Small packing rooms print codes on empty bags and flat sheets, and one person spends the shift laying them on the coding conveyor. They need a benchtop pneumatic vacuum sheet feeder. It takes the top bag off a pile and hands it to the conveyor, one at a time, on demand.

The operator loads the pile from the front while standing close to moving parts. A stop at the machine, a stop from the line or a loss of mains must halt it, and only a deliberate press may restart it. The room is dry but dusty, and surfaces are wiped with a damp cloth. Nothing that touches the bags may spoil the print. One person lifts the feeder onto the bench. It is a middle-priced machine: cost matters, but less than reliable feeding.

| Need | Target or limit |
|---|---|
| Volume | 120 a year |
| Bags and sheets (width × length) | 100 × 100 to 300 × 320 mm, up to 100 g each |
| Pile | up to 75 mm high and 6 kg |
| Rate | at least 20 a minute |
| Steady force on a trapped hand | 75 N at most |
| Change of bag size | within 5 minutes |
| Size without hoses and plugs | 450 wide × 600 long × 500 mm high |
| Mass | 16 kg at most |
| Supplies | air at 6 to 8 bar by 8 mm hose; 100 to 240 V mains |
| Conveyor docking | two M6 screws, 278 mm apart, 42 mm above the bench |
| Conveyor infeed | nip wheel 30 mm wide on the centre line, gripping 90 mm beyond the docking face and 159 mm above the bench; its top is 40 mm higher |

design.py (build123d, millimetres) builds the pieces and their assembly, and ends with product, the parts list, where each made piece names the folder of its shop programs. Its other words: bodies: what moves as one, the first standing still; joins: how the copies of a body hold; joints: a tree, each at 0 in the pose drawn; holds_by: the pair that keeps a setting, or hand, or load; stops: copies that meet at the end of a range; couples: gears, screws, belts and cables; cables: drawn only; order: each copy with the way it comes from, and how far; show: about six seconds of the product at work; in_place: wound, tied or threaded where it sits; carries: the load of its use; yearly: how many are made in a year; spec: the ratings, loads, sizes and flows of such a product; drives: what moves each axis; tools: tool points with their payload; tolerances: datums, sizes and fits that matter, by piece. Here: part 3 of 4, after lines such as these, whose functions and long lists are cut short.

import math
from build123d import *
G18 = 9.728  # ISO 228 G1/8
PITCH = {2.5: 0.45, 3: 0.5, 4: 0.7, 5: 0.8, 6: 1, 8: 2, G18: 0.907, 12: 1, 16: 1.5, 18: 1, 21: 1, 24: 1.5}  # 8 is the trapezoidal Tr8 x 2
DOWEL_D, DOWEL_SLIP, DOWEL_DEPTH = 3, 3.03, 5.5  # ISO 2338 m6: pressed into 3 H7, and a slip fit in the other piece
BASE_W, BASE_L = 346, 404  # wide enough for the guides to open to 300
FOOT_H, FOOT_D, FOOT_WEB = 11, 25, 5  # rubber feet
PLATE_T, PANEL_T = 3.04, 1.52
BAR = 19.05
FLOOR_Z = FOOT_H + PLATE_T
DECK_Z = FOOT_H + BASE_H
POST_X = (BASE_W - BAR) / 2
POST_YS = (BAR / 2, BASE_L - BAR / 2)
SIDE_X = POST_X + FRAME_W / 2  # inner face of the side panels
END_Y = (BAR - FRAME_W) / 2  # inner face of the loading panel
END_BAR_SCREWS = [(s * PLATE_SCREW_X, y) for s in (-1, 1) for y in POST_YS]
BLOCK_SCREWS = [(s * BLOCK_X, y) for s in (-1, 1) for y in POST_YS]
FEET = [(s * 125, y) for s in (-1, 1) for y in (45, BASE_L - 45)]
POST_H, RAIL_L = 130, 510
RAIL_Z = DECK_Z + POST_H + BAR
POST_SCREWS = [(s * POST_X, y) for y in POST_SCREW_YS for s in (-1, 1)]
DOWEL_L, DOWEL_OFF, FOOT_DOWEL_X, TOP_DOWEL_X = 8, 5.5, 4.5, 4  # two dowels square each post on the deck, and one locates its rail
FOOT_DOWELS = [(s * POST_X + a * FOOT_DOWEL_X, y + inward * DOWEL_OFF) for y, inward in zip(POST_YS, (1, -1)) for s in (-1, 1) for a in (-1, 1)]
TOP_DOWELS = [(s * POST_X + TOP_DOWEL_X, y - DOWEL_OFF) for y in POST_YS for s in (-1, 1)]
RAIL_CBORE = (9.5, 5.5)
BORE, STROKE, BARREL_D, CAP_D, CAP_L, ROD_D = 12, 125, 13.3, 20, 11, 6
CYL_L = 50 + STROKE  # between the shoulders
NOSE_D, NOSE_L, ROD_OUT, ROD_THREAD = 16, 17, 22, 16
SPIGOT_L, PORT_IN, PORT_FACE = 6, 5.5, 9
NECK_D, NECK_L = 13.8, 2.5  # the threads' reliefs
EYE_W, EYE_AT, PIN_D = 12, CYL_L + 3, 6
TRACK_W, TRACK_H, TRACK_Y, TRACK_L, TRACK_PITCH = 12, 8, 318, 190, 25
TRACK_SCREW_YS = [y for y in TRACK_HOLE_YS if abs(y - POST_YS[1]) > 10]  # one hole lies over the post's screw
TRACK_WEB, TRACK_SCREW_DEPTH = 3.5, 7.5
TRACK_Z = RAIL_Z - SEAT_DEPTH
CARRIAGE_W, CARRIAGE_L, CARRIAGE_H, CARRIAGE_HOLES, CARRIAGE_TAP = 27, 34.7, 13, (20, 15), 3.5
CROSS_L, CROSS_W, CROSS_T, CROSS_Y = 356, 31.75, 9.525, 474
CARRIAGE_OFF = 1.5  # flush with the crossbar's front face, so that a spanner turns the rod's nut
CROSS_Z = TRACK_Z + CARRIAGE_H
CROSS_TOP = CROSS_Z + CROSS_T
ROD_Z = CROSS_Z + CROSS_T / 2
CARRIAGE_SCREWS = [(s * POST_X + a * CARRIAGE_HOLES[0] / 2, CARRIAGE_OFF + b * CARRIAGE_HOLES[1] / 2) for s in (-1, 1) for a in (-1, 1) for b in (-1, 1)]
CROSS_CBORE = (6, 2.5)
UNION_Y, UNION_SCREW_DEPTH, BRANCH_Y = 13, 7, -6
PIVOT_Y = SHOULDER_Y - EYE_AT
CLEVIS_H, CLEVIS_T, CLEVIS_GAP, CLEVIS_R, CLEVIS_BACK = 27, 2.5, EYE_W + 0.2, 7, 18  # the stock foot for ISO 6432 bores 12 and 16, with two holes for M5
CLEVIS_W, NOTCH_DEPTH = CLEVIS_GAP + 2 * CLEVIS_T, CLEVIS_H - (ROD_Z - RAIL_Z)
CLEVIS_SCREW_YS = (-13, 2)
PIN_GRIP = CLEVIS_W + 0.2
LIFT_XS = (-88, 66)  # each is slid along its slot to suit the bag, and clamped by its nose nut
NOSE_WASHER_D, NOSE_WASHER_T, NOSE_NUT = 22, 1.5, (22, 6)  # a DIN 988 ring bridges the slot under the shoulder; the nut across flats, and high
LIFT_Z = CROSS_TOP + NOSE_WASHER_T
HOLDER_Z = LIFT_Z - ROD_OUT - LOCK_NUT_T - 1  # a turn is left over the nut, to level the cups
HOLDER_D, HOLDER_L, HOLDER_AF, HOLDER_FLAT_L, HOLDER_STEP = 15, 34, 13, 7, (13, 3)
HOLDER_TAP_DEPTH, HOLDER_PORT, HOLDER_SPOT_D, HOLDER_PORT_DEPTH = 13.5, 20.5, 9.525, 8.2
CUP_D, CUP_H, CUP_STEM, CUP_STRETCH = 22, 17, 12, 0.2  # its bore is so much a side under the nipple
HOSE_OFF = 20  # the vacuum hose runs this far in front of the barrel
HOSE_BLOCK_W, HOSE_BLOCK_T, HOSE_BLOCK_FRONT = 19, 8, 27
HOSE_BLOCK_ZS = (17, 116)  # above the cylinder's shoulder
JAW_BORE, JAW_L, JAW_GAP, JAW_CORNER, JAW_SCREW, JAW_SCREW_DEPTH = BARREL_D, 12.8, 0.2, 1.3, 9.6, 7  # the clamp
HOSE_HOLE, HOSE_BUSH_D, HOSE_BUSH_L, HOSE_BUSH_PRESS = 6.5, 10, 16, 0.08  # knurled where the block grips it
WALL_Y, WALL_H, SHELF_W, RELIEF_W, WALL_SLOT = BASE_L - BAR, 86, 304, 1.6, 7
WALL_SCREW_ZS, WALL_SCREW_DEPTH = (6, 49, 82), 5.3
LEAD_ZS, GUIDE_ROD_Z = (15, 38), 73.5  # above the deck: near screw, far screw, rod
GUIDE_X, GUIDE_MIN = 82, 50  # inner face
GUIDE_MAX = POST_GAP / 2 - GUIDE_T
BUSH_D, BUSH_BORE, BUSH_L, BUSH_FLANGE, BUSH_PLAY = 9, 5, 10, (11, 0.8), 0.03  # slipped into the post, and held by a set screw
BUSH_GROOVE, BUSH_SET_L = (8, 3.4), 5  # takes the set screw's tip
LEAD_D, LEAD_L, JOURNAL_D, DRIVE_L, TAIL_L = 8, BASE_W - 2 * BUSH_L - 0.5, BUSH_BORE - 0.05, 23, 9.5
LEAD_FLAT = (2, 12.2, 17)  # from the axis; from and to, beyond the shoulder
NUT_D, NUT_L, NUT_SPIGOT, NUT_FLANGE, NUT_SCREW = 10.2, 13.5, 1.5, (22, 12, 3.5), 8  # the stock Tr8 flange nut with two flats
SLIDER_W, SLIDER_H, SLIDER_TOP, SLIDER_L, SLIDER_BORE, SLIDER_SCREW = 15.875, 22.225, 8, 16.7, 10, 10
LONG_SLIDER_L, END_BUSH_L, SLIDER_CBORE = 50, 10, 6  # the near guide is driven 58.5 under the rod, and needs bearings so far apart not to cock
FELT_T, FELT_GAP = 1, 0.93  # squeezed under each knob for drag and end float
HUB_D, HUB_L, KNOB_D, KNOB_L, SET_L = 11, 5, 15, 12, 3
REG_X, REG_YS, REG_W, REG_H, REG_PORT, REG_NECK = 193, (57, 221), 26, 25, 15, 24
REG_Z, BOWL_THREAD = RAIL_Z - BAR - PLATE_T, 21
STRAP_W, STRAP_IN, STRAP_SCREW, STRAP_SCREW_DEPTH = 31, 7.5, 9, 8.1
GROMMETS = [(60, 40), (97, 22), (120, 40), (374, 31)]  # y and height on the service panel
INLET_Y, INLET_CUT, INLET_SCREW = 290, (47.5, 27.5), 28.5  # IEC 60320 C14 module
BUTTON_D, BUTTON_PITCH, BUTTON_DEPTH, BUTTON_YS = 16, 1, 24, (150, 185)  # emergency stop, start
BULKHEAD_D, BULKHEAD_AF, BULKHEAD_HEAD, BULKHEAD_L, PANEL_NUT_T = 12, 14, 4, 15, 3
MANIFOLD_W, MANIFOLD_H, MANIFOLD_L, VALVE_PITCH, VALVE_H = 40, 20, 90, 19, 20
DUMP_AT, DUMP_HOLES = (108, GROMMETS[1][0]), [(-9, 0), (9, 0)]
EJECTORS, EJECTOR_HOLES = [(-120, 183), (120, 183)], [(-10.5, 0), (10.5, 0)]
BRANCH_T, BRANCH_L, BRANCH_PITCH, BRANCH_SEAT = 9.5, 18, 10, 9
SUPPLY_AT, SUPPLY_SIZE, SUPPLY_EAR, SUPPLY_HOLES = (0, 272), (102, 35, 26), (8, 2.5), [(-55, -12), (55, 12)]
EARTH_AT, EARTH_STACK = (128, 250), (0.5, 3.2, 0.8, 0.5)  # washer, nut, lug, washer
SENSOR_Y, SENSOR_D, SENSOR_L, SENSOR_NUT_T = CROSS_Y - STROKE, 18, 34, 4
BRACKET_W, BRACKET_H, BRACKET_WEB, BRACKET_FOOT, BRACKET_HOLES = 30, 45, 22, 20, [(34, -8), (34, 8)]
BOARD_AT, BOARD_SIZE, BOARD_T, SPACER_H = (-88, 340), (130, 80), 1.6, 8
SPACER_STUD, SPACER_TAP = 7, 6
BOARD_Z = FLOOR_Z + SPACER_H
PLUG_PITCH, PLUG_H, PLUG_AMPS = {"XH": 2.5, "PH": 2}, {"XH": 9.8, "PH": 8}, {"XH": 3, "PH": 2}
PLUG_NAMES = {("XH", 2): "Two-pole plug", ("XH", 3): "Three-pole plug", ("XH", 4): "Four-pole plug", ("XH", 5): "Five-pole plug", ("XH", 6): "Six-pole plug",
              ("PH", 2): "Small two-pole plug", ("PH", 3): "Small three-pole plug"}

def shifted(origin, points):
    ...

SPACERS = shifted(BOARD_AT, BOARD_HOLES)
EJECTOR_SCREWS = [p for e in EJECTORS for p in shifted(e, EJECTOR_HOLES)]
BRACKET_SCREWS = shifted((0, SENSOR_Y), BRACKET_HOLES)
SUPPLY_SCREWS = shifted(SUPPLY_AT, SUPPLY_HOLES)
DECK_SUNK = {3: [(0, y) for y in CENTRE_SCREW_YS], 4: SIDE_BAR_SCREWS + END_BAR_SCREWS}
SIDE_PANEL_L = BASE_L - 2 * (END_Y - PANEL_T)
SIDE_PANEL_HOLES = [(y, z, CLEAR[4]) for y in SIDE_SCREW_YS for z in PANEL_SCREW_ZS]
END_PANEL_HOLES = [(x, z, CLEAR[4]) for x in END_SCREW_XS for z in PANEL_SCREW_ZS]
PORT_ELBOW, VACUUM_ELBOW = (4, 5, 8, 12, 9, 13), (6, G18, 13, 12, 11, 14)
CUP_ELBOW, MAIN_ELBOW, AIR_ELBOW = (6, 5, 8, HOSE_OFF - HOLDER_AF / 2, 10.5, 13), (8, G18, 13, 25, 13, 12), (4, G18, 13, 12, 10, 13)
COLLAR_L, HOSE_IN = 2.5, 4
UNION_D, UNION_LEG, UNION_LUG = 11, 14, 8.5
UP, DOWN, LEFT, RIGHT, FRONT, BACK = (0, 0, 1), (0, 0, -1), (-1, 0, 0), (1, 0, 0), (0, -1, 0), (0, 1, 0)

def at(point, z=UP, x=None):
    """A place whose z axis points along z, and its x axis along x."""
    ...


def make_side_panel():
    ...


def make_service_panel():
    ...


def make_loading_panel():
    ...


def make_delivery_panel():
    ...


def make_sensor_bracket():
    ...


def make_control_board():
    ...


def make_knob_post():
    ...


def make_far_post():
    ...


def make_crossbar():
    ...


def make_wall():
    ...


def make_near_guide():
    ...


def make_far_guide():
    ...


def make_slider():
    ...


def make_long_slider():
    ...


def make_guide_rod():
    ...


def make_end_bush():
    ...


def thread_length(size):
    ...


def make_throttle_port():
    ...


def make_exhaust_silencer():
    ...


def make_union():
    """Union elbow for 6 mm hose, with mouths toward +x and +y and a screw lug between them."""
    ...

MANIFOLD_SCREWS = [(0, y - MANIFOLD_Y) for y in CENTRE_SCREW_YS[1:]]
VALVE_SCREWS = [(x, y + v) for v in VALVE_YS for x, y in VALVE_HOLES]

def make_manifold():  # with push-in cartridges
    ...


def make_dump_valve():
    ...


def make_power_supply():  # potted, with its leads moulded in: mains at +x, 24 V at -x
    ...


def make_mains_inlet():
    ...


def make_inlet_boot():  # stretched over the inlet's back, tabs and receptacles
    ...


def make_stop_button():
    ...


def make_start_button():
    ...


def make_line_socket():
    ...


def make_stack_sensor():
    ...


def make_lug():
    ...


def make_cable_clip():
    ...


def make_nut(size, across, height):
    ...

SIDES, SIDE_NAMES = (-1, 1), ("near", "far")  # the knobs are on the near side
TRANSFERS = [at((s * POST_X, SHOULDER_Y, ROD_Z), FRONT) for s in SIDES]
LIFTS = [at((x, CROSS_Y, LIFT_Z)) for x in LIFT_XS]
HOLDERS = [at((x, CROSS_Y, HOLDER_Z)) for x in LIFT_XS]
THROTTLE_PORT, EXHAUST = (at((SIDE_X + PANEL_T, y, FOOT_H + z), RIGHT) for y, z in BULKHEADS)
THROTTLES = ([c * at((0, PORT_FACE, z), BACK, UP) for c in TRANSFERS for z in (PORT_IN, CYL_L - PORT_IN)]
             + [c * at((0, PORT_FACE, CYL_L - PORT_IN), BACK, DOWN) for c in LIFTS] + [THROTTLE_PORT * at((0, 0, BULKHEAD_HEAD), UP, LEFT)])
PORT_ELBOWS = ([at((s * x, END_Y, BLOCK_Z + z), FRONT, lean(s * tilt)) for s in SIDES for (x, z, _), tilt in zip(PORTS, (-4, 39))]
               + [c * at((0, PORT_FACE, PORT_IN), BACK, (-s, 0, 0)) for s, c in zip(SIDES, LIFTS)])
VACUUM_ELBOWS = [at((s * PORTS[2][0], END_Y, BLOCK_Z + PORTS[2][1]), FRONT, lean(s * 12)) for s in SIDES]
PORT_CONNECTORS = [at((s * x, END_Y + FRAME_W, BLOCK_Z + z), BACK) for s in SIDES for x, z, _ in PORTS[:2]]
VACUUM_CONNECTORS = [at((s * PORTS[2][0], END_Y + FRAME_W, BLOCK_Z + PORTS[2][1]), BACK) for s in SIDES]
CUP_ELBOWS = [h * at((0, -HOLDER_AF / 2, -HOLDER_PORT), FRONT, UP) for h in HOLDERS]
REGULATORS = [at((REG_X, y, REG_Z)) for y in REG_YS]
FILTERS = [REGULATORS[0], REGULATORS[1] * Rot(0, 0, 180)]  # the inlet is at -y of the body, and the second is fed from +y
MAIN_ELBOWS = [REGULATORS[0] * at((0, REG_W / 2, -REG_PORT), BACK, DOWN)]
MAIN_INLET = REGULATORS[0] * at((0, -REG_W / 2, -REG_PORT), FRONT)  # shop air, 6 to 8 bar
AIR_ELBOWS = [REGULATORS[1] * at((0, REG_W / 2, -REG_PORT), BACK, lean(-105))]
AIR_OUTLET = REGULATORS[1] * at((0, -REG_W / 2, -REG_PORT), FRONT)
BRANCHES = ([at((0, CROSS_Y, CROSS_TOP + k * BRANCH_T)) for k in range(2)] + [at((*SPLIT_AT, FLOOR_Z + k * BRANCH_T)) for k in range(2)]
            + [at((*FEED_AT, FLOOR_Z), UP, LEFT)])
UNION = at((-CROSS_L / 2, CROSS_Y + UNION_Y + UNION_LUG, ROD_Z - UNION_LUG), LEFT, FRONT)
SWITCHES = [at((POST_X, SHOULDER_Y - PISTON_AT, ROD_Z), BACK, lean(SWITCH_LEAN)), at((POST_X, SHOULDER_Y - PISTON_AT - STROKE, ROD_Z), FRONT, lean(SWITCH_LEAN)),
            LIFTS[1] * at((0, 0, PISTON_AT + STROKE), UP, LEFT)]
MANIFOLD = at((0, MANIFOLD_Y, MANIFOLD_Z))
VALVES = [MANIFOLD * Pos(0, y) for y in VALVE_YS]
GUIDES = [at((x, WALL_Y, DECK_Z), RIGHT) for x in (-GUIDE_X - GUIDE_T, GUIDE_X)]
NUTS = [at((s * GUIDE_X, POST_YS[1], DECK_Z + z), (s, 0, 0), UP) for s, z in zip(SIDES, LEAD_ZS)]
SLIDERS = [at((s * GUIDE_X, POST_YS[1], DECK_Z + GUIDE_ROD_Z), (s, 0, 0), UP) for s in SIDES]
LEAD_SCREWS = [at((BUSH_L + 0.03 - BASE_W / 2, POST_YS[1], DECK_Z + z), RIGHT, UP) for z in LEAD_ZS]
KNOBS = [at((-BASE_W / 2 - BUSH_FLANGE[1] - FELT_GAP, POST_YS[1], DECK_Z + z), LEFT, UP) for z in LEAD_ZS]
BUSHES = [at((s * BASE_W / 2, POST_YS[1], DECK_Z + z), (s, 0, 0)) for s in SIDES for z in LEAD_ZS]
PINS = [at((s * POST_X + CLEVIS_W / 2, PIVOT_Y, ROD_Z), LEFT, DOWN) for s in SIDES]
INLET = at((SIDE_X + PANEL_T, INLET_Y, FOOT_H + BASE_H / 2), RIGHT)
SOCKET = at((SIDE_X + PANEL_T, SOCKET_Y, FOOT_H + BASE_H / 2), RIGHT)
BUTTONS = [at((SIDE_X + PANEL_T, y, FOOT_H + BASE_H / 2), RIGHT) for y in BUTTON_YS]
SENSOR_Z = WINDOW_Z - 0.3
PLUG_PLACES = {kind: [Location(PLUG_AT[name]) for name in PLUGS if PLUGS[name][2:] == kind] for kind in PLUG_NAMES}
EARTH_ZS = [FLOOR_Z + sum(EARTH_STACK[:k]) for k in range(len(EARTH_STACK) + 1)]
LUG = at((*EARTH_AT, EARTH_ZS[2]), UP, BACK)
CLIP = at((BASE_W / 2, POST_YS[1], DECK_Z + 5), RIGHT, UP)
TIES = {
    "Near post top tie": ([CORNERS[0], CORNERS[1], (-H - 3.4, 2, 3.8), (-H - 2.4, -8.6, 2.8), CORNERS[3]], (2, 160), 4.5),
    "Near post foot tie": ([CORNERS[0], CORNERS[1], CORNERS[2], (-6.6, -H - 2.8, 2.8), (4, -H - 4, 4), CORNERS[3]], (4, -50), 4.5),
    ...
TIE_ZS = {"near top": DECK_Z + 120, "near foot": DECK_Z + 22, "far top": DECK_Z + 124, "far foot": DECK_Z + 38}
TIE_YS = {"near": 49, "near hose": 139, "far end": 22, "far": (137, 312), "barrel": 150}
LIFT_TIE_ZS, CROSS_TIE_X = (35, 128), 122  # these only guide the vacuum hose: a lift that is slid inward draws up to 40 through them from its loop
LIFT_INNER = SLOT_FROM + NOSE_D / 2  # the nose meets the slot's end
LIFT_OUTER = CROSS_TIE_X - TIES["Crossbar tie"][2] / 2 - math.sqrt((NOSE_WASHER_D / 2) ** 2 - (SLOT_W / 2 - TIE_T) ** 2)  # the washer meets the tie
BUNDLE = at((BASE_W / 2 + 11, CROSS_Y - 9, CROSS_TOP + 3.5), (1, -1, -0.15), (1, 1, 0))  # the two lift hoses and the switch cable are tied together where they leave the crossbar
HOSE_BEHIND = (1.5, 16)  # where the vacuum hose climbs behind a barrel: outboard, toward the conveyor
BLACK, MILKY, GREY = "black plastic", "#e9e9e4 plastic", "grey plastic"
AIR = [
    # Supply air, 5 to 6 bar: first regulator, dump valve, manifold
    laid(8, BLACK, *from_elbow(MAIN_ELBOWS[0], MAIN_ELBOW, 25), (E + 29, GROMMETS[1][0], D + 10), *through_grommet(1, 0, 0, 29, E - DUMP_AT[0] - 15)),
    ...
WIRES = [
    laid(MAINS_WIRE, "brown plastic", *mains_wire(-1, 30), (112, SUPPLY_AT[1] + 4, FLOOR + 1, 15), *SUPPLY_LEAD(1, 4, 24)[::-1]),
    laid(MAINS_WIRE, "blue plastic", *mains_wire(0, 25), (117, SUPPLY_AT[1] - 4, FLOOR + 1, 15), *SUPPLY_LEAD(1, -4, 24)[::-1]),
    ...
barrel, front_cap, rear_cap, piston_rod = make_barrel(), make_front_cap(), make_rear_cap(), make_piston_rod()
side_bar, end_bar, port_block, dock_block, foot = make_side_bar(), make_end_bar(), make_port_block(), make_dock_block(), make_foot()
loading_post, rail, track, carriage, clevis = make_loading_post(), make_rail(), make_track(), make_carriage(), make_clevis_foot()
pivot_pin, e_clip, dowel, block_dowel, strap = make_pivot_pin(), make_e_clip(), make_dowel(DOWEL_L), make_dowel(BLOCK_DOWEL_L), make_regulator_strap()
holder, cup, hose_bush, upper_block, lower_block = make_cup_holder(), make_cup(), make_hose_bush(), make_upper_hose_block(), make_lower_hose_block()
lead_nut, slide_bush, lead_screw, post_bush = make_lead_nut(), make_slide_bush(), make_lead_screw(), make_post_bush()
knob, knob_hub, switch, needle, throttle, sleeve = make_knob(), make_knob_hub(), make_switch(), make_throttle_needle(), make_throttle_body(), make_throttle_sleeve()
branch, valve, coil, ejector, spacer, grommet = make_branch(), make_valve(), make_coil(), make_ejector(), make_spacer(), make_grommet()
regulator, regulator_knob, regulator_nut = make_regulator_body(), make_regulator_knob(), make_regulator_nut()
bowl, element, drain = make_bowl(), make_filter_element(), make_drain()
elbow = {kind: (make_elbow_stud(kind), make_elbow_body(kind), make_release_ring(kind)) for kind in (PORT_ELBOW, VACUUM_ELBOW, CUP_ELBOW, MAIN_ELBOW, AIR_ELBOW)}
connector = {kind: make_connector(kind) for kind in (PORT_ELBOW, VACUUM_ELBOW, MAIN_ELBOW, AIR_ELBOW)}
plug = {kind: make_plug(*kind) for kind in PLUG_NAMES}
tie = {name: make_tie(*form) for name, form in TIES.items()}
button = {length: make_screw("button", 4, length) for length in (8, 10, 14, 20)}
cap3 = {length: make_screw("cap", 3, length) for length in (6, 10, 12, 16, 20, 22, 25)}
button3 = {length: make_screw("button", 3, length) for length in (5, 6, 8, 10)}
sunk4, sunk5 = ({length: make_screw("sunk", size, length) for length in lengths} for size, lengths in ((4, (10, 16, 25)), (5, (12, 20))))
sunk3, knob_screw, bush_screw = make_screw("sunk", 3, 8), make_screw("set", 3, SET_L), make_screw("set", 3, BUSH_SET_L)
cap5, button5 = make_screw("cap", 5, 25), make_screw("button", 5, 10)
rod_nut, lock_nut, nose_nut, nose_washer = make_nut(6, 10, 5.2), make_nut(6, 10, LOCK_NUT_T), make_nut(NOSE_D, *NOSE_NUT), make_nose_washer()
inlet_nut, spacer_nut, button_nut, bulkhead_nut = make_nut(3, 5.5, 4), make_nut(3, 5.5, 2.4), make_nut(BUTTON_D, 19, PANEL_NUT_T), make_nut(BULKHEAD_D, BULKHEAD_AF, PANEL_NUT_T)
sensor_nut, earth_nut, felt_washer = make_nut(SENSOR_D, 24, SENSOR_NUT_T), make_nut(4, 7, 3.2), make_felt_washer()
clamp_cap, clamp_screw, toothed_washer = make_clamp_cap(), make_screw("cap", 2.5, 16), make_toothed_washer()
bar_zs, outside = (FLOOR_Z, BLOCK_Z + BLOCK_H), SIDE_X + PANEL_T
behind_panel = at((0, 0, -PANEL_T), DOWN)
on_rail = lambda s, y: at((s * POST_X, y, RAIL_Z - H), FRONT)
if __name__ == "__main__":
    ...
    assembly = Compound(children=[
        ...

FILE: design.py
        at((-outside, 0, FOOT_H), RIGHT) * make_side_panel(),  # Side panel-1
        at((SIDE_X, 0, FOOT_H), RIGHT) * make_service_panel(),  # Service panel-1
        at((0, END_Y, FOOT_H), FRONT) * make_loading_panel(),  # Loading panel-1
        at((0, BASE_L - END_Y + PANEL_T, FOOT_H), FRONT) * make_delivery_panel(),  # Delivery panel-1
        *[at((s * outside, y, FOOT_H + z), (s, 0, 0)) * button[8] for s in SIDES for y, z, _ in SIDE_PANEL_HOLES],  # Panel screw
        *[at((x, BASE_L / 2 + s * SIDE_PANEL_L / 2, FOOT_H + z), (0, s, 0)) * button[8] for s in SIDES for x, z, _ in END_PANEL_HOLES],  # Panel screw
        *[at((x, y, FOOT_H), DOWN) * button[10] for x, y in END_BAR_SCREWS],  # Bottom screw
        *[at((x, y, FOOT_H), DOWN) * button[20] for x, y in BLOCK_SCREWS],  # Block screw
        *[Location((x, y, DECK_Z - PLATE_T)) * sunk4[16] for x, y in BLOCK_SCREWS],  # Upper block screw
        *[Location((x, y, DECK_Z)) * sunk4[10] for x, y in DECK_SUNK[4]],  # Deck screw
        *[Location((x, y, DECK_Z)) * sunk3 for x, y in DECK_SUNK[3]],  # Centre screw
        *[Location((x, y, FOOT_H)) * foot for x, y in FEET],  # Foot
        *[at((x, y, FOOT_H - FOOT_WEB), DOWN) * button3[8] for x, y in FEET],  # Foot screw

        *[Location((s * POST_X, POST_YS[0], DECK_Z)) * loading_post for s in SIDES],  # Loading post
        Location((-POST_X, POST_YS[1], DECK_Z)) * make_knob_post(),  # Knob post-1
        Location((POST_X, POST_YS[1], DECK_Z)) * make_far_post(),  # Far post-1
        *[Location((x, y, DECK_Z + DOWEL_DEPTH - DOWEL_L)) * dowel for x, y in FOOT_DOWELS],  # Dowel
        *[Location((x, y, DECK_Z + POST_H - DOWEL_DEPTH)) * dowel for x, y in TOP_DOWELS],  # Dowel
        *[at((x, y, bar_zs[1]), DOWN) * sunk5[20] for x, y in POST_SCREWS],  # Post screw
        *[Location((s * POST_X, 0, RAIL_Z - BAR)) * rail for s in SIDES],  # Rail
        *[Location((s * POST_X, y, z - RAIL_CBORE[1])) * cap5 for s in SIDES for y, z in zip(POST_YS, (RAIL_Z, TRACK_Z))],  # Rail screw

        Location((0, WALL_Y, DECK_Z)) * make_wall(),  # Wall-1
        *[at((s * POST_X, WALL_Y - PANEL_T, DECK_Z + z), FRONT) * button3[6] for s in SIDES for z in WALL_SCREW_ZS],  # Wall screw
        GUIDES[0] * make_near_guide(),  # Near guide-1
        GUIDES[1] * make_far_guide(),  # Far guide-1
        *[place * lead_nut for place in NUTS],  # Lead nut
        *[place * at((x, 0, -NUT_FLANGE[2]), DOWN) * cap3[6] for place in NUTS for x in (-NUT_SCREW, NUT_SCREW)],  # Nut screw
        SLIDERS[0] * make_long_slider(),  # Long slider-1
        SLIDERS[0] * Pos(0, 0, -LONG_SLIDER_L) * make_end_bush(),  # End bush-1
        SLIDERS[1] * make_slider(),  # Slider-1
        *[place * slide_bush for place in SLIDERS],  # Slide bush

        *[place * at((-SLIDER_SCREW, 0, -SLIDER_L), DOWN) * cap3[20] for place in SLIDERS],  # Slider screw
        at((0, POST_YS[1], DECK_Z + GUIDE_ROD_Z), RIGHT) * make_guide_rod(),  # Guide rod-1
        *[at((s * BASE_W / 2, POST_YS[1], DECK_Z + GUIDE_ROD_Z), (s, 0, 0)) * sunk4[25] for s in SIDES],  # Guide rod screw
        *[place * lead_screw for place in LEAD_SCREWS],  # Lead screw
        *[place * post_bush for place in BUSHES],  # Post bush
        *[at((s * (BASE_W - BUSH_L) / 2, POST_YS[1] + BUSH_GROOVE[0] / 2 + BUSH_SET_L, DECK_Z + z), BACK) * bush_screw for s in SIDES for z in LEAD_ZS],  # Bush screw
        *[place * Pos(0, 0, -FELT_GAP) * felt_washer for place in KNOBS],  # Felt washer
        *[place * knob_hub for place in KNOBS],  # Knob hub
        *[place * knob for place in KNOBS],  # Knob
        *[place * at((LEAD_FLAT[0] + SET_L, 0, HUB_L / 2), RIGHT) * knob_screw for place in KNOBS],  # Set screw

        *[Location((s * POST_X, TRACK_Y, TRACK_Z)) * track for s in SIDES],  # Track
        *[Location((s * POST_X, y, TRACK_Z + TRACK_WEB)) * cap3[10] for s in SIDES for y in TRACK_SCREW_YS],  # Track screw
        *[Location((s * POST_X, CROSS_Y + CARRIAGE_OFF, TRACK_Z)) * carriage for s in SIDES],  # Carriage
        *[Location((s * POST_X, PIVOT_Y, RAIL_Z - NOTCH_DEPTH)) * clevis for s in SIDES],  # Clevis foot
        *[Location((s * POST_X, PIVOT_Y + y, RAIL_Z - NOTCH_DEPTH + CLEVIS_T)) * button5 for s in SIDES for y in CLEVIS_SCREW_YS],  # Clevis screw
        *[place * pivot_pin for place in PINS],  # Pivot pin
        *[place * Pos(0, 0, PIN_GRIP) * e_clip for place in PINS],  # E-clip
        *[place * barrel for place in TRANSFERS + LIFTS],  # Barrel
        *[place * front_cap for place in TRANSFERS],  # Transfer front cap
        *[place * front_cap for place in LIFTS],  # Lift front cap
        *[place * rear_cap for place in TRANSFERS + LIFTS],  # Rear cap
        *[place * piston_rod for place in [c * Pos(0, 0, -STROKE) for c in TRANSFERS] + LIFTS],  # Piston rod
        *[at((s * POST_X, CROSS_Y - CROSS_W / 2, ROD_Z), FRONT) * rod_nut for s in SIDES],  # Rod nut
        Location((0, CROSS_Y, CROSS_Z)) * make_crossbar(),  # Crossbar-1
        *[Location((x, CROSS_Y + y, CROSS_TOP - CROSS_CBORE[1])) * cap3[10] for x, y in CARRIAGE_SCREWS],  # Carriage screw

        *[Location((x, CROSS_Y, CROSS_TOP)) * nose_washer for x in LIFT_XS],  # Nose washer
        *[at((x, CROSS_Y, CROSS_Z), DOWN) * nose_nut for x in LIFT_XS],  # Nose nut
        *[place * lock_nut for place in HOLDERS],  # Lock nut
        *[place * holder for place in HOLDERS],  # Cup holder
        *[place * Pos(0, 0, -HOLDER_L) * cup for place in HOLDERS],  # Cup
        *[place * Pos(0, 0, HOSE_BLOCK_ZS[0]) * lower_block for place in LIFTS],  # Lower hose block
        *[place * Pos(0, 0, HOSE_BLOCK_ZS[1]) * upper_block for place in LIFTS],  # Upper hose block
        *[place * Pos(0, -HOSE_OFF, HOSE_BLOCK_ZS[0] + (HOSE_BLOCK_T - HOSE_BUSH_L) / 2) * hose_bush for place in LIFTS],  # Hose bush
        *[place * Pos(0, 0, z) * clamp_cap for z in HOSE_BLOCK_ZS for place in LIFTS],  # Clamp cap
        *[place * at((HOSE_BLOCK_W / 2, s * JAW_SCREW, z + HOSE_BLOCK_T / 2), RIGHT) * clamp_screw for z in HOSE_BLOCK_ZS for place in LIFTS for s in SIDES],  # Clamp screw
        *[place * switch for place in SWITCHES],  # Reed switch

        *[place * needle for place in THROTTLES[:6]],  # Throttle needle
        *[place * throttle for place in THROTTLES[:6]],  # Throttle body
        *[place * sleeve for place in THROTTLES[:6]],  # Throttle sleeve
        THROTTLES[6] * needle,  # Down throttle needle-1
        THROTTLES[6] * throttle,  # Down throttle body-1
        THROTTLES[6] * sleeve,  # Down throttle sleeve-1
        THROTTLE_PORT * make_throttle_port(),  # Throttle port-1
        EXHAUST * make_exhaust_silencer(),  # Exhaust silencer-1
        *[place * behind_panel * bulkhead_nut for place in (THROTTLE_PORT, EXHAUST)],  # Bulkhead nut
        *[place * elbow[PORT_ELBOW][0] for place in PORT_ELBOWS],  # Port elbow stud
        *[place * elbow[PORT_ELBOW][1] for place in PORT_ELBOWS],  # Port elbow
        *[place * elbow[PORT_ELBOW][2] for place in PORT_ELBOWS],  # Port elbow ring
        *[place * elbow[VACUUM_ELBOW][0] for place in VACUUM_ELBOWS],  # Vacuum elbow stud
        *[place * elbow[VACUUM_ELBOW][1] for place in VACUUM_ELBOWS],  # Vacuum elbow
        *[place * elbow[VACUUM_ELBOW][2] for place in VACUUM_ELBOWS],  # Vacuum elbow ring
        *[place * elbow[CUP_ELBOW][0] for place in CUP_ELBOWS],  # Cup elbow stud
        *[place * elbow[CUP_ELBOW][1] for place in CUP_ELBOWS],  # Cup elbow
        *[place * elbow[CUP_ELBOW][2] for place in CUP_ELBOWS],  # Cup elbow ring
        *[place * elbow[MAIN_ELBOW][0] for place in MAIN_ELBOWS],  # Main elbow stud
        *[place * elbow[MAIN_ELBOW][1] for place in MAIN_ELBOWS],  # Main elbow
        *[place * elbow[MAIN_ELBOW][2] for place in MAIN_ELBOWS],  # Main elbow ring
        *[place * elbow[AIR_ELBOW][0] for place in AIR_ELBOWS],  # Air elbow stud
        *[place * elbow[AIR_ELBOW][1] for place in AIR_ELBOWS],  # Air elbow
        *[place * elbow[AIR_ELBOW][2] for place in AIR_ELBOWS],  # Air elbow ring
        *[place * connector[PORT_ELBOW] for place in PORT_CONNECTORS],  # Port connector
        *[place * connector[VACUUM_ELBOW] for place in VACUUM_CONNECTORS],  # Vacuum connector
        MAIN_INLET * connector[MAIN_ELBOW],  # Air inlet-1
        AIR_OUTLET * connector[AIR_ELBOW],  # Air connector-1
        *[place * branch for place in BRANCHES],  # Y piece
        *[BRANCHES[k] * Pos(0, BRANCH_Y, BRANCH_SEAT) * cap3[22] for k in (1, 3)],  # Stack screw
        BRANCHES[4] * Pos(0, BRANCH_Y, BRANCH_SEAT) * cap3[12],  # Y screw-1
        UNION * make_union(),  # Union elbow-1
        UNION * Pos(UNION_LUG, UNION_LUG, UNION_D) * cap3[16],  # Union screw-1

        *[place * strap for place in REGULATORS],  # Regulator strap
        *[at((POST_X, y + s * STRAP_SCREW, REG_Z), DOWN) * button[10] for y in REG_YS for s in SIDES],  # Strap screw
        *[place * regulator for place in FILTERS],  # Regulator body
        *[place * regulator_knob for place in REGULATORS],  # Regulator knob
        *[place * bowl for place in REGULATORS],  # Bowl
        *[place * element for place in REGULATORS],  # Filter element
        *[place * drain for place in REGULATORS],  # Drain
        *[place * Pos(0, 0, PLATE_T) * regulator_nut for place in REGULATORS],  # Regulator nut

        MANIFOLD * make_manifold(),  # Manifold-1
        *[place * valve for place in VALVES[:2]],  # Axis valve
        *[place * coil for place in VALVES[:2]],  # Axis valve coil
        VALVES[2] * valve,  # Vacuum valve-1
        VALVES[2] * coil,  # Vacuum valve coil-1
        *[MANIFOLD * at((x, y, -VALVE_H), DOWN) * cap3[25] for x, y in VALVE_SCREWS],  # Valve screw
        Location((*DUMP_AT, FLOOR_Z)) * make_dump_valve(),  # Dump valve-1
        *[at((x, y, FOOT_H), DOWN) * button[8] for x, y in shifted(DUMP_AT, DUMP_HOLES)],  # Dump valve screw
        *[Location((x, y, FLOOR_Z)) * ejector for x, y in EJECTORS],  # Ejector
        *[Location((x, y, FLOOR_Z + 3)) * cap3[6] for x, y in EJECTOR_SCREWS],  # Ejector screw
        Location((*SUPPLY_AT, FLOOR_Z)) * make_power_supply(),  # Power supply-1
        *[Location((x, y, FLOOR_Z + SUPPLY_EAR[1])) * button3[6] for x, y in SUPPLY_SCREWS],  # Supply screw
        *[at((x, y, FOOT_H), DOWN) * spacer_nut for x, y in SPACERS],  # Spacer nut
        *[Location((x, y, FLOOR_Z)) * spacer for x, y in SPACERS],  # Spacer
        Location((*BOARD_AT, BOARD_Z)) * make_control_board(),  # Control board-1
        *[Location((x, y, BOARD_Z + BOARD_T)) * button3[6] for x, y in SPACERS],  # Board screw
        *[place * plug["XH", 2] for place in PLUG_PLACES["XH", 2]],  # Two-pole plug
        *[place * plug["XH", 3] for place in PLUG_PLACES["XH", 3]],  # Three-pole plug
        *[place * plug["XH", 4] for place in PLUG_PLACES["XH", 4]],  # Four-pole plug
        *[place * plug["XH", 5] for place in PLUG_PLACES["XH", 5]],  # Five-pole plug
        *[place * plug["XH", 6] for place in PLUG_PLACES["XH", 6]],  # Six-pole plug
        *[place * plug["PH", 2] for place in PLUG_PLACES["PH", 2]],  # Small two-pole plug
        *[place * plug["PH", 3] for place in PLUG_PLACES["PH", 3]],  # Small three-pole plug
        Location((0, SENSOR_Y, FLOOR_Z)) * make_sensor_bracket(),  # Sensor bracket-1
        *[Location((x, y, FLOOR_Z + PANEL_T)) * button3[5] for x, y in BRACKET_SCREWS],  # Bracket screw
        Location((0, SENSOR_Y, SENSOR_Z)) * make_stack_sensor(),  # Stack sensor-1
        *[Location((0, SENSOR_Y, FLOOR_Z + BRACKET_H + z)) * sensor_nut for z in (0, -PANEL_T - SENSOR_NUT_T)],  # Sensor nut
        at((*EARTH_AT, FOOT_H), DOWN) * button[14],  # Earth screw-1
        *[Location((*EARTH_AT, EARTH_ZS[k])) * toothed_washer for k in (0, 3)],  # Toothed washer
        *[Location((*EARTH_AT, EARTH_ZS[k])) * earth_nut for k in (1, 4)],  # Earth nut
        LUG * make_lug(),  # Earth lug-1
        INLET * make_mains_inlet(),  # Mains inlet-1
        INLET * make_inlet_boot(),  # Inlet boot-1
        INLET * Pos(0, 0, -16) * tie["Boot tie"],  # Boot tie-1
        *[INLET * Pos(s * INLET_SCREW, 0, 2.5) * button3[10] for s in SIDES],  # Inlet screw
        *[INLET * at((s * INLET_SCREW, 0, -PANEL_T), DOWN) * inlet_nut for s in SIDES],  # Inlet nut
        SOCKET * make_line_socket(),  # Line socket-1
        SOCKET * behind_panel * make_nut(NOSE_D, 24, 8),  # Socket nut-1
        BUTTONS[0] * make_stop_button(),  # Stop button-1
        BUTTONS[1] * make_start_button(),  # Start button-1
        *[place * behind_panel * button_nut for place in BUTTONS],  # Button nut
        *[at((SIDE_X, y, FOOT_H + z), RIGHT) * grommet for y, z in GROMMETS],  # Grommet
        CLIP * make_cable_clip(),  # Cable clip-1

        Location((-POST_X, POST_YS[0], TIE_ZS["near top"])) * tie["Near post top tie"],  # Near post top tie-1
        Location((-POST_X, POST_YS[0], TIE_ZS["near foot"])) * tie["Near post foot tie"],  # Near post foot tie-1
        Location((POST_X, POST_YS[0], TIE_ZS["far top"])) * tie["Far post top tie"],  # Far post top tie-1
        Location((POST_X, POST_YS[0], TIE_ZS["far foot"])) * tie["Far post foot tie"],  # Far post foot tie-1
        on_rail(-1, TIE_YS["near"]) * tie["Near rail tie"],  # Near rail tie-1
        on_rail(-1, TIE_YS["near hose"]) * tie["Near hose tie"],  # Near hose tie-1
        on_rail(1, TIE_YS["far end"]) * tie["Far rail end tie"],  # Far rail end tie-1
        *[on_rail(1, y) * tie["Far rail tie"] for y in TIE_YS["far"]],  # Far rail tie
        at((-POST_X, TIE_YS["barrel"], ROD_Z), FRONT) * tie["Transfer barrel tie"],  # Transfer barrel tie-1
        *[place * at((0, 0, z), UP, (s * HOSE_BEHIND[0], HOSE_BEHIND[1], 0)) * tie["Lift barrel tie"] for s, place in zip(SIDES, LIFTS) for z in LIFT_TIE_ZS],  # Lift barrel tie
        *[place * at((0, 0, EYE_AT), (0, 0, -s), (-s, 0, 0)) * tie["Eye tie"] for s, place in zip(SIDES, LIFTS)],  # Eye tie
        *[place * tie["Switch band"] for place in SWITCHES],  # Switch band
        at((-CROSS_TIE_X, CROSS_Y, CROSS_Z), RIGHT) * tie["Crossbar tie"],  # Crossbar tie-1
        at((CROSS_TIE_X, CROSS_Y, CROSS_Z), RIGHT) * tie["Far crossbar tie"],  # Far crossbar tie-1
        BUNDLE * tie["Bundle tie"],  # Bundle tie-1
    ])


# ======== Product

def copies(name, *numbers):
    return [f"{name}-{k}" for k in numbers]


def every(name, count, first=1):
    return copies(name, *range(first, first + count))


def made(name, material, finish, **more):
    return {name: {"folder": name.lower().replace(" ", "_"), "material": material, "finish": finish, **more}}


def bought(what, material, finish, grams, **more):
    return {"bought": what, "material": material, "finish": finish, "grams": grams, **more}


def thread(male, size, start, way, length, pitch=None):
    return {"male": male, "d": size, "pitch": pitch or PITCH[size], "from": list(start), "to": list(Vector(start) + Vector(way) * length)}


def elbow_pieces(name, kind, what, ring):
    return {f"{name} stud": bought(what, "brass", "nickel", 5 if kind[1] == G18 else 2, threads=[thread(True, kind[1], (0, 0, 0), DOWN, thread_length(kind[1]))]),
            name: bought(what, "PBT", BLACK, 3), f"{name} ring": bought(what, "acetal (POM)", ring, 0.3)}


def connector_piece(kind, what):
    return bought(what, "brass", "nickel", 8 if kind[1] == G18 else 3, threads=[thread(True, kind[1], (0, 0, 0), DOWN, thread_length(kind[1]))])


def throttle_pieces(name, what):
    return {f"{name} needle": bought(what, "brass", "brass", 5, threads=[thread(True, 5, (0, 0, 0), DOWN, 3.5)]),
            f"{name} body": bought(what, "PBT", BLACK, 3), f"{name} sleeve": bought(what, "brass", "nickel", 0.3)}


def elbow_parts(name, k):
    return [f"{name} stud-{k}", f"{name}-{k}", f"{name} ring-{k}"]


def cylinder(k):
    """1 and 2 drive the crossbar, 3 and 4 the cups."""
    return [f"Barrel-{k}", f"Transfer front cap-{k}" if k < 3 else f"Lift front cap-{k - 2}", f"Rear cap-{k}", f"Piston rod-{k}"]


def throttle_parts(k, name="Throttle"):
    return [f"{name} {part}-{k}" for part in ("needle", "body", "sleeve")]


def put(names, way=UP, travel=40, **more):
    return {"put": [names] if isinstance(names, str) else names, "from": list(way), "travel": travel, **more}


ALU, STAINLESS, BLUE = "aluminium 6061-T6", "stainless steel 304", "#1583d0 plastic"
CYLINDER = "pneumatic cylinder ISO 6432, bore 12, stroke 125, double acting, magnetic piston, NBR and PU seals, 10 bar"
BALL_GUIDE = "linear ball guide MGN12C, rail 190"
REGULATOR = "filter regulator G1/8, 5 micron, manual drain; the first 0.5 to 7 bar, the second with the low spring, 0.2 to 2 bar"
THROTTLE = "one-way flow control valve M5, push-in 4 mm"
AXIS_VALVE = "solenoid valve 5/3, exhaust centre, external pilot, twin coil 24 V 1 W"
VACUUM_VALVE = "solenoid valve 3/2, normally shut, 24 V 1 W"
KNOB = "control knob 15 mm, 5 mm bore"
# Screws on the rails, the crossbar and the lifts are set with medium thread lock
SCREWS = {"ISO7380 M3x5": ["Bracket screw", "Hatch screw"], "ISO7380 M3x6": ["Wall screw", "Supply screw", "Board screw"], "ISO7380 M3x8": ["Foot screw"], "ISO7380 M3x10": ["Inlet screw"],
          "ISO7380 M4x8": ["Panel screw", "Dump valve screw"], "ISO7380 M4x10": ["Bottom screw", "Strap screw"], "ISO7380 M4x14": ["Earth screw"], "ISO7380 M4x20": ["Block screw"], "ISO7380 M5x10": ["Clevis screw"],
          "ISO10642 M3x8": ["Centre screw"], "ISO10642 M4x10": ["Deck screw"], "ISO10642 M4x16": ["Upper block screw"], "ISO10642 M4x25": ["Guide rod screw"],
          "ISO10642 M5x12": ["Bar screw"], "ISO10642 M5x20": ["Post screw"],
          "ISO4762 M2.5x16": ["Clamp screw"], "ISO4762 M3x6": ["Ejector screw", "Nut screw"], "ISO4762 M3x10": ["Carriage screw", "Track screw"], "ISO4762 M3x12": ["Y screw"],
          "ISO4762 M3x16": ["Union screw"], "ISO4762 M3x20": ["Slider screw"], "ISO4762 M3x22": ["Stack screw"], "ISO4762 M3x25": ["Valve screw"], "ISO4762 M5x25": ["Rail screw"],
          "ISO10511 M3": ["Inlet nut"], "ISO4032 M3": ["Spacer nut"], "ISO4032 M4": ["Earth nut"], "ISO4032 M6": ["Rod nut"], "ISO4035 M6": ["Lock nut"], "ISO4035 M16x1.5": ["Socket nut"],
          "ISO4026 M3x5": ["Bush screw"], "ISO2338 3x8": ["Dowel"], "ISO2338 3x16": ["Block dowel"], "DIN6799 5": ["E-clip"]}
# These clamp less than their diameter of sheet, and are ordered with a nylon locking patch, which holds again after a panel has been off
PATCHED = ["Hatch screw", "Panel screw", "Bottom screw", "Wall screw", "Deck screw", "Dump valve screw", "Bracket screw", "Board screw", "Strap screw", "Clevis screw"]
POSTS = ["Loading post-1", "Loading post-2", "Knob post-1", "Far post-1"]
POST_DOWELS = [copies("Dowel", 2 * k + 1, 2 * k + 2, k + 9) for k in range(4)]  # two at the foot, one at the head
CROSS_TIES = ["Crossbar tie-1", "Far crossbar tie-1"]
TIED = [("Near post top tie-1", "Loading post-1"), ("Near post foot tie-1", "Loading post-1"), ("Far post top tie-1", "Loading post-2"), ("Far post foot tie-1", "Loading post-2"),
        ("Near rail tie-1", "Rail-1"), ("Near hose tie-1", "Rail-1"), ("Far rail end tie-1", "Rail-2"), ("Far rail tie-1", "Rail-2"), ("Far rail tie-2", "Rail-2"),
        ("Transfer barrel tie-1", "Barrel-1"), *zip(every("Lift barrel tie", 4), copies("Barrel", 3, 3, 4, 4)),
        *zip(every("Switch band", 3), copies("Barrel", 2, 2, 4)), *zip(every("Eye tie", 2), copies("Rear cap", 3, 4)), *zip(CROSS_TIES, ["Crossbar-1"] * 2)]
PLUG_COPIES = [c for kind, name in PLUG_NAMES.items() for c in every(name, len(PLUG_PLACES[kind]))]
GUIDE_RANGE = [GUIDE_MIN - GUIDE_X, GUIDE_MAX - GUIDE_X]
LIFT_RANGES = [[LIFT_INNER - abs(x), LIFT_OUTER - abs(x)] for x in LIFT_XS]
TURNS = 360 / PITCH[LEAD_D]  # degrees of a knob for each mm of its guide
PRESSURE, EFFICIENCY = 0.2, 0.9  # N/mm2, the most that the second regulator gives, too low for the lifts to raise an undocked feeder; what the seals leave of the force
PUSH = EFFICIENCY * PRESSURE * math.pi * BORE**2 / 4
PULL = EFFICIENCY * PRESSURE * math.pi * (BORE**2 - ROD_D**2) / 4
CUP_Z = HOLDER_Z - HOLDER_L - CUP_H

product = {
    "name": "Pneumatic vacuum sheet feeder",
    "yearly": 120,
    "pieces": {
        **{k: v for name in ("Deck", "Bottom plate", "Hatch", "Side panel", "Service panel", "Loading panel", "Delivery panel", "Wall", "Near guide", "Far guide", "Regulator strap", "Sensor bracket")
           for k, v in made(name, STAINLESS, "stainless steel").items()},
        **{k: v for name in ("Side bar", "End bar", "Port block", "Dock block", "Loading post", "Knob post", "Far post", "Rail", "Crossbar", "Slider", "Long slider", "Hose bush")
           for k, v in made(name, ALU, "aluminium").items()},
        **made("Upper hose block", "acetal (POM)", BLACK), **made("Lower hose block", "acetal (POM)", BLACK), **made("Clamp cap", "acetal (POM)", BLACK),
        **made("Cup holder", ALU, "aluminium", threads=[thread(False, ROD_D, (0, 0, 0), DOWN, HOLDER_TAP_DEPTH), thread(False, 5, (0, -HOLDER_AF / 2, -HOLDER_PORT), BACK, 4)]),
        **made("Post bush", "brass C360", "brass"),
        **made("Guide rod", "hardened shaft steel", "steel"), **made("Pivot pin", "stainless steel 303", "stainless steel"),
        **made("Sensor window", "acrylic", "#24101c plastic"),  # dark to the eye, and clear to infrared
        **made("Control board", "FR4", "green plastic"),
        **{name: {"bought": f"{what} with nylon thread lock patch DIN 267-28" if name in PATCHED else what, "finish": "stainless steel"} for what, names in SCREWS.items() for name in names},
        "Set screw": {"bought": "ISO4026 M3x3", "finish": "blackened steel"},
        "Lead screw": bought("trapezoidal screw Tr8 x 2, rolled, with machined ends", STAINLESS, "stainless steel", 105, threads=[thread(True, LEAD_D, (0, 0, 0), UP, LEAD_L)]),
        "Lead nut": bought("flange nut Tr8 x 2", "brass", "brass", 9, threads=[thread(False, LEAD_D, (0, 0, -NUT_L), UP, NUT_L + NUT_SPIGOT)]),
        "Barrel": bought(CYLINDER, STAINLESS, "stainless steel", 31),
        "Transfer front cap": bought(CYLINDER, "aluminium", "aluminium", 16, threads=[thread(False, 5, (0, PORT_FACE, PORT_IN), FRONT, 5)]),  # the same cap as the lift's, its idle nose thread left out
        "Lift front cap": bought(CYLINDER, "aluminium", "aluminium", 16, threads=[thread(True, NOSE_D, (0, 0, -NECK_L), DOWN, NOSE_L - NECK_L), thread(False, 5, (0, PORT_FACE, PORT_IN), FRONT, 5)]),
        "Rear cap": bought(CYLINDER, "aluminium", "aluminium", 16, threads=[thread(False, 5, (0, PORT_FACE, CYL_L - PORT_IN), FRONT, 6)]),
        "Piston rod": bought(CYLINDER, "stainless steel 303", "chrome", 46, threads=[thread(True, ROD_D, (0, 0, -ROD_OUT), DOWN, ROD_THREAD)]),
        "Nose nut": bought("cylinder nose nut M16 x 1.5, 22 across flats, 6 high", "steel", "zinc steel", 10, threads=[thread(False, NOSE_D, (0, 0, 0), UP, NOSE_NUT[1])]),
        "Nose washer": bought("support ring DIN 988 16 x 22 x 1.5", "spring steel", "zinc steel", 2),
        "Clevis foot": bought("clevis foot for ISO 6432 cylinders, bore 12 and 16", "steel", "zinc steel", 32),
        "Track": bought(BALL_GUIDE, "steel", "stainless steel", 124),
        "Carriage": bought(BALL_GUIDE, "steel", "blackened steel", 34,
                           threads=[thread(False, 3, (a * CARRIAGE_HOLES[0] / 2, b * CARRIAGE_HOLES[1] / 2, CARRIAGE_H), DOWN, CARRIAGE_TAP) for a in SIDES for b in SIDES]),
        "Slide bush": bought("flanged polymer bearing 8 x 10 x 25, flange 15 x 1, PTFE-filled, friction 0.15", "acetal (POM)", BLACK, 1),
        "End bush": bought("polymer bearing 8 x 10 x 10, PTFE-filled, friction 0.15", "acetal (POM)", BLACK, 0.4),
        "Felt washer": bought("felt washer 5 x 11 x 1", "felt", "grey felt", 0.1),
        "Knob": bought(KNOB, "PA6", BLACK, 2),
        "Knob hub": bought(KNOB, "brass", "nickel", 4, threads=[thread(False, 3, (HUB_D / 2, 0, HUB_L / 2), LEFT, (HUB_D - BUSH_BORE) / 2)]),
        "Cup": bought("flat suction cup 22 mm, NBR 55 Shore A", "rubber NBR", "#1583d0 rubber", 2),  # bears the grease of the rod above it, and leaves the bags fit to print
        "Reed switch": bought("reed switch 24 V 100 mA with two-core cable, on a saddle for a 12 mm bore cylinder", "PA6", BLACK, 4),
        **throttle_pieces("Throttle", f"{THROTTLE}, meter-out"), **throttle_pieces("Down throttle", f"{THROTTLE}, meter-in"),
        "Throttle port": bought("push-in bulkhead connector 4 mm, female M5", "brass", "nickel", 14,
                                threads=[thread(True, BULKHEAD_D, (0, 0, 0), DOWN, BULKHEAD_L - COLLAR_L), thread(False, 5, (0, 0, BULKHEAD_HEAD), DOWN, 5)]),
        "Exhaust silencer": bought("push-in bulkhead connector 6 mm with sintered silencer", "brass", "brass", 18, threads=[thread(True, BULKHEAD_D, (0, 0, 0), DOWN, BULKHEAD_L - COLLAR_L)]),
        "Bulkhead nut": bought("panel nut M12 x 1", "brass", "nickel", 1.5, threads=[thread(False, BULKHEAD_D, (0, 0, 0), UP, PANEL_NUT_T)]),
        **elbow_pieces("Port elbow", PORT_ELBOW, "push-in swivel elbow M5, 4 mm", BLUE),
        **elbow_pieces("Vacuum elbow", VACUUM_ELBOW, "push-in swivel elbow G1/8, 6 mm", BLUE),
        **elbow_pieces("Cup elbow", CUP_ELBOW, "push-in swivel elbow M5, 6 mm", BLACK),
        **elbow_pieces("Main elbow", MAIN_ELBOW, "long push-in swivel elbow G1/8, 8 mm", BLACK),
        **elbow_pieces("Air elbow", AIR_ELBOW, "long push-in swivel elbow G1/8, 4 mm", BLACK),
        "Port connector": connector_piece(PORT_ELBOW, "push-in connector M5, 4 mm"),
        "Vacuum connector": connector_piece(VACUUM_ELBOW, "push-in connector G1/8, 6 mm"),
        "Air inlet": connector_piece(MAIN_ELBOW, "push-in connector G1/8, 8 mm"),
        "Air connector": connector_piece(AIR_ELBOW, "push-in connector G1/8, 4 mm"),
        "Y piece": bought("push-in Y connector 4 mm", "PBT", BLACK, 6),
        "Union elbow": bought("push-in union elbow 6 mm", "PBT", BLACK, 6),
        "Regulator body": bought(REGULATOR, "aluminium", "#a9adb0 paint", 55,
                                 threads=[thread(True, REG_NECK, (0, 0, 0), UP, 11), thread(False, BOWL_THREAD, (0, 0, -REG_H), UP, 4)]
                                 + [thread(False, G18, (0, s * REG_W / 2, -REG_PORT), (0, -s, 0), 7) for s in SIDES]),
        "Regulator knob": bought(REGULATOR, "acetal (POM)", BLUE, 6),
        "Bowl": bought(REGULATOR, "PC", "clear", 6, threads=[thread(True, BOWL_THREAD, (0, 0, -REG_H), UP, 4)]),
        "Filter element": bought(REGULATOR, "HDPE", BLACK, 2),
        "Drain": bought(REGULATOR, "acetal (POM)", BLUE, 2),
        "Regulator nut": bought("panel nut M24 x 1.5", "PA6-GF30", BLACK, 2, threads=[thread(False, REG_NECK, (0, 0, 0), UP, 5)]),
        "Manifold": bought("valve manifold, 3 stations, 2 pressure zones, ducted exhaust", "aluminium", "aluminium", 170,
                           threads=[thread(False, 3, (x, y, MANIFOLD_H), DOWN, 6) for x, y in MANIFOLD_SCREWS] + [thread(False, 3, (x, y, 0), UP, 6) for x, y in VALVE_SCREWS]),
        "Axis valve": bought(AXIS_VALVE, "aluminium", "aluminium", 35), "Axis valve coil": bought(AXIS_VALVE, "PBT", BLACK, 30),
        "Vacuum valve": bought(VACUUM_VALVE, "aluminium", "aluminium", 35), "Vacuum valve coil": bought(VACUUM_VALVE, "PBT", BLACK, 25),
        "Dump valve": bought("solenoid dump valve 3/2 with soft start, normally shut, push-in 8 mm, 24 V 1 W", "aluminium", "dark grey paint", 90,
                             threads=[thread(False, 4, (x, y, 0), UP, 7) for x, y in DUMP_HOLES]),
        "Ejector": bought("vacuum ejector, nozzle 0.5, -85 kPa, with filter, silencer and PNP vacuum switch 24 V 20 mA", "acetal (POM)", GREY, 28),
        "Power supply": bought("potted power supply 100-240 V to 24 V 20 W, class II, IP67, with leads", "PC V0", "white plastic", 160),
        "Inlet boot": bought("insulating boot for an IEC inlet module", "rubber CR", "black rubber", 12),
        "Stop button": bought("emergency stop button 16 mm, latching, normally closed, 24 V 1 A", "PA6", "red plastic", 16, threads=[thread(True, BUTTON_D, (0, 0, 0), DOWN, 11, BUTTON_PITCH)]),
        "Start button": bought("push button 16 mm, normally open, 24 V 1 A, with a lamp 24 V 10 mA", "PA6", "green plastic", 8, threads=[thread(True, BUTTON_D, (0, 0, 0), DOWN, 11, BUTTON_PITCH)]),
        "Button nut": bought("panel nut M16 x 1", "PA6", BLACK, 0.5, threads=[thread(False, BUTTON_D, (0, 0, 0), UP, PANEL_NUT_T, BUTTON_PITCH)]),
        "Mains inlet": bought("IEC 60320 C14 mains inlet with switch and 1.6 A fuse, 250 V", "PA6 V0", BLACK, 30),
        "Line socket": bought("M12 panel socket, 8 poles, 30 V 2 A", "brass", "nickel", 20, threads=[thread(True, NOSE_D, (0, 0, 0), DOWN, 12)]),
        "Stack sensor": bought("infrared sensor M18 with background suppression, range 40, PNP, 24 V 20 mA", "PBT", BLACK, 25, threads=[thread(True, SENSOR_D, (0, 0, 0), DOWN, SENSOR_L)]),
        "Sensor nut": bought("sensor nut M18 x 1", "PA6", BLACK, 2, threads=[thread(False, SENSOR_D, (0, 0, 0), UP, SENSOR_NUT_T)]),
        "Spacer": bought("hexagon spacer M3 x 8, male and female", "brass", "nickel", 1.8, threads=[thread(False, 3, (0, 0, SPACER_H), DOWN, SPACER_TAP), thread(True, 3, (0, 0, 0), DOWN, SPACER_STUD)]),
        **{name: bought(f"JST {series} header with keyed plug, {poles} poles, {PLUG_AMPS[series]} A", "PA6", "white plastic", 0.3 * poles) for (series, poles), name in PLUG_NAMES.items()},
        "Toothed washer": bought("toothed lock washer DIN 6797 M4", "stainless steel 304", "stainless steel", 0.1),
        "Earth lug": bought("ring terminal M4", "copper", "tin", 1),

        "Grommet": bought("grommet 10 x 14", "rubber NBR", "black rubber", 1),
        "Foot": bought("rubber foot 25 x 11 with steel washer", "rubber NR", "black rubber", 6),
        "Cable clip": bought("self-adhesive cable clip 6 mm", "PA6", BLACK, 1),
        **{name: bought(f"cable tie {width} mm", "PA6", BLACK, 0.5, flexible=True) for name, (_, _, width) in TIES.items()},
    },
    "bodies": {
        "frame": ["Bottom plate-1"],
        "crossbar": ["Crossbar-1", "Union elbow-1", "Union screw-1", "Stack screw-1", "Bundle tie-1", *CROSS_TIES, *every("Carriage screw", 8),
                     *[c for name in ("Carriage", "Piston rod", "Rod nut", "Y piece") for c in every(name, 2)]],
        **{f"{side} cylinder": [*cylinder(k + 2)[:3], *throttle_parts(k + 4), *elbow_parts("Port elbow", k + 4), *every("Lift barrel tie", 2, 2 * k - 1), *copies("Clamp cap", k, k + 2),
                                *every("Clamp screw", 2, 2 * k - 1), *every("Clamp screw", 2, 2 * k + 3), *more,
                                *[f"{name}-{k}" for name in ("Nose washer", "Nose nut", "Lower hose block", "Upper hose block", "Hose bush", "Eye tie")]]
           for k, side, more in ((1, "near", []), (2, "far", ["Reed switch-3", "Switch band-3"]))},
        **{f"{side} cup": [f"Piston rod-{k + 2}", f"Lock nut-{k}", f"Cup holder-{k}", f"Cup-{k}", *elbow_parts("Cup elbow", k)] for k, side in ((1, "near"), (2, "far"))},
        **{f"{side} guide": [f"{side.title()} guide-1", f"Lead nut-{k}", f"Slide bush-{k}", f"Slider screw-{k}", *every("Nut screw", 2, 2 * k - 1), *more]
           for k, side, more in ((1, "near", ["Long slider-1", "End bush-1"]), (2, "far", ["Slider-1"]))},
        **{f"{level} screw": [f"Lead screw-{k}", f"Knob-{k}", f"Knob hub-{k}", f"Set screw-{k}"] for k, level in ((1, "lower"), (2, "upper"))},
    },
    "joins": [
        *[[dowel, post, "press"] for post, dowels in zip(POSTS, POST_DOWELS) for dowel in dowels],
        *[[dowel, bar, "press"] for dowel, bar in zip(every("Block dowel", 4), copies("End bar", 1, 2, 1, 2))],
        ["Sensor window-1", "Deck-1", "glue"], ["Inlet boot-1", "Mains inlet-1", "press"], ["Boot tie-1", "Inlet boot-1", "tie"],
        ["Slide bush-1", "Long slider-1", "press"], ["End bush-1", "Long slider-1", "press"], ["Slide bush-2", "Slider-1", "press"],
        *[[f"Hose bush-{k}", f"Lower hose block-{k}", "press"] for k in (1, 2)],
        *[[cap, barrel, "clamp"] for cap, barrel in zip(every("Clamp cap", 4), copies("Barrel", 3, 4, 3, 4))],
        *[[f"Cup-{k}", f"Cup holder-{k}", "snap"] for k in (1, 2)],
        *[[f"E-clip-{k}", f"Pivot pin-{k}", "snap"] for k in (1, 2)],
        *[[f"Switch band-{k}", f"Reed switch-{k}", "tie"] for k in (1, 2, 3)],
        *[[grommet, "Service panel-1", "snap"] for grommet in every("Grommet", 4)],
        *[[plug, "Control board-1", "solder"] for plug in PLUG_COPIES],  # only the header is soldered, and the plug pulls out of it
        *[[tie, bar, "tie"] for tie, bar in TIED],
        *[[cap, f"Barrel-{k}", "crimp"] for k in (1, 2, 3, 4) for cap in cylinder(k)[1:3]],
        *[[f"{part}-{k}", f"{host}-{k}", "press"] for k in (1, 2) for part, host in (("Regulator knob", "Regulator body"), ("Filter element", "Regulator body"), ("Drain", "Bowl"))],
        ["Cable clip-1", "Far post-1", "glue"],
    ],
    # Throttles and regulators are set by hand; these settings are drawn fixed
    "joints": [
        {"name": "transfer", "type": "slide", "on": "frame", "moves": "crossbar", "at": [0, CROSS_Y, ROD_Z], "axis": BACK, "range": [-STROKE, 0]},
        # Each lift is set 12 or more inside its guide, so that its cup comes down on the stack, and within 100 of the middle, so that its vacuum hose bends freely
        *[{"name": f"{side} setting", "type": "slide", "on": "crossbar", "moves": f"{side} cylinder", "at": [x, CROSS_Y, CROSS_TOP], "axis": (s, 0, 0), "range": span, "holds_by": [f"Nose nut-{k}", "Crossbar-1"]}
          for k, side, s, x, span in zip((1, 2), SIDE_NAMES, SIDES, LIFT_XS, LIFT_RANGES)],
        *[{"name": f"{side} lift", "type": "slide", "on": f"{side} cylinder", "moves": f"{side} cup", "at": [x, CROSS_Y, LIFT_Z], "axis": DOWN, "range": [0, STROKE]} for side, x in zip(SIDE_NAMES, LIFT_XS)],
        *[{"name": f"{level} knob", "type": "hinge", "on": "frame", "moves": f"{level} screw", "at": [-POST_X, POST_YS[1], DECK_Z + z], "axis": (-s, 0, 0),
           "range": [TURNS * v for v in GUIDE_RANGE], "holds_by": [f"Felt washer-{k}", f"Knob hub-{k}"]} for k, level, s, z in zip((1, 2), ("lower", "upper"), SIDES, LEAD_ZS)],
        *[{"name": f"{side} width", "type": "slide", "on": "frame", "moves": f"{side} guide", "at": [s * GUIDE_X, POST_YS[1], DECK_Z + GUIDE_ROD_Z], "axis": (s, 0, 0), "range": GUIDE_RANGE}
          for side, s in zip(SIDE_NAMES, SIDES)],
    ],
    "couples": [{"follows": f"{side} width", "drive": f"{level} knob", "ratio": 1 / TURNS, "between": [f"Lead nut-{k}", f"Lead screw-{k}"]}
                for k, side, level in ((1, "near", "lower"), (2, "far", "upper"))],
    "stops": [
        *[{"joint": joint, "at": end, "between": [f"Piston rod-{k}", cap]}
          for k, joint, ends in ((1, "transfer", (0, -STROKE)), (3, "near lift", (STROKE, 0)), (4, "far lift", (STROKE, 0))) for end, cap in zip(ends, cylinder(k)[1:3])],
        *[{"joint": f"{side} setting", "at": end, "between": pair} for k, side, span in zip((1, 2), SIDE_NAMES, LIFT_RANGES)
          for end, pair in zip(span, ([f"Lift front cap-{k}", "Crossbar-1"], [f"Nose washer-{k}", CROSS_TIES[k - 1]]))],
        *[{"joint": f"{side} width", "at": end, "between": [f"{side.title()} guide-1", other]} for side, post in (("near", "Knob post-1"), ("far", "Far post-1")) for end, other in zip(GUIDE_RANGE, ("Wall-1", post))],
    ],
    "drives": [
        {"joint": "transfer", "by": ["Barrel-1", "Piston rod-1"], "rated": round(2 * PULL), "peak": round(2 * PUSH), "speed": 300, "brake": False},
        *[{"joint": f"{side} lift", "by": [f"Barrel-{k}", f"Piston rod-{k}"], "rated": round(PULL), "peak": round(PUSH), "speed": 250, "brake": False} for k, side in ((3, "near"), (4, "far"))],
    ],
    "tools": [{"on": f"Cup-{k}", "at": [x, CROSS_Y, CUP_Z], "payload_kg": 0.1} for k, x in zip((1, 2), LIFT_XS)],
    # Mains, 100 to 240 V, 0.5 A at most: inlet, fuse and switch, brown and blue leads of the potted supply; the tabs lie in a boot. Green wire: inlet, earth stud.
    # Deck and panels are earthed through their screws and the bare frame bars.
    # 24 V, 0.83 A from the supply by the red and black wires to J1 and a 0.75 A fuse; 0.3 A is drawn. It feeds the sensors and the 5 V, 20 mA regulator of the controller.
    # Coil rail, 24 V, 0.18 A: through the stop button (J14), the line's stop (J10 and the line socket, which a plug bridges on the bench) and the contact of relay K1, which holds itself.
    # A stop or a loss of mains drops K1: the axis valves vent the cylinders through their centres and the supply air is dumped. Only the start button (J15) pulls K1 in again.
    # Transfer valve J2 (Q1, Q2) and lift valve J3 (Q3, Q4): a black lead of three cores each; vacuum valve J4 (Q5) and dump valve J5 (Q6): of two; 42 mA a coil.
    # Inputs, by grey leads: transfer out J6, transfer back J7, lift up J8, stack J9, near and far vacuum J12 and J13; demand and the count output (Q7) are on J10, the start lamp (Q8) on J15.
    # After a start the cups go up first, and the crossbar moves only 0.5 s after J8 has closed, which covers the near lift's whole stroke.
    # Both vacuum switches end the down stroke, and a bag is counted only if both hold until the crossbar is out, where it is let go with the cups up.
    # A miss or an empty tray stops the feed and flashes the lamp; a further press of the start button runs one cycle.
    # The vacuum hoses slide through their blocks and draw 125 from their loops; their points keep to the crossbar
    "cables": AIR + WIRES,
    "order": [
        put("Bottom plate-1"),
        put(copies("Side bar", 1, 2)), put(every("Bar screw", 4)),
        *[step for k in (1, 2) for step in ({"group": f"end bar {k}", "steps": [put(f"End bar-{k}"), put(copies("Block dowel", k, k + 2))]}, put(f"@end bar {k}"))], put(every("Bottom screw", 4), DOWN),
        put(every("Port block", 2) + every("Dock block", 2)), put(every("Block screw", 4), DOWN), put(copies("End bar", 3, 4)), put(every("Upper block screw", 4)),
        put(every("Port connector", 4) + every("Vacuum connector", 2), BACK, 15),
        put(every("Foot", 4), DOWN), put(every("Foot screw", 4), DOWN),
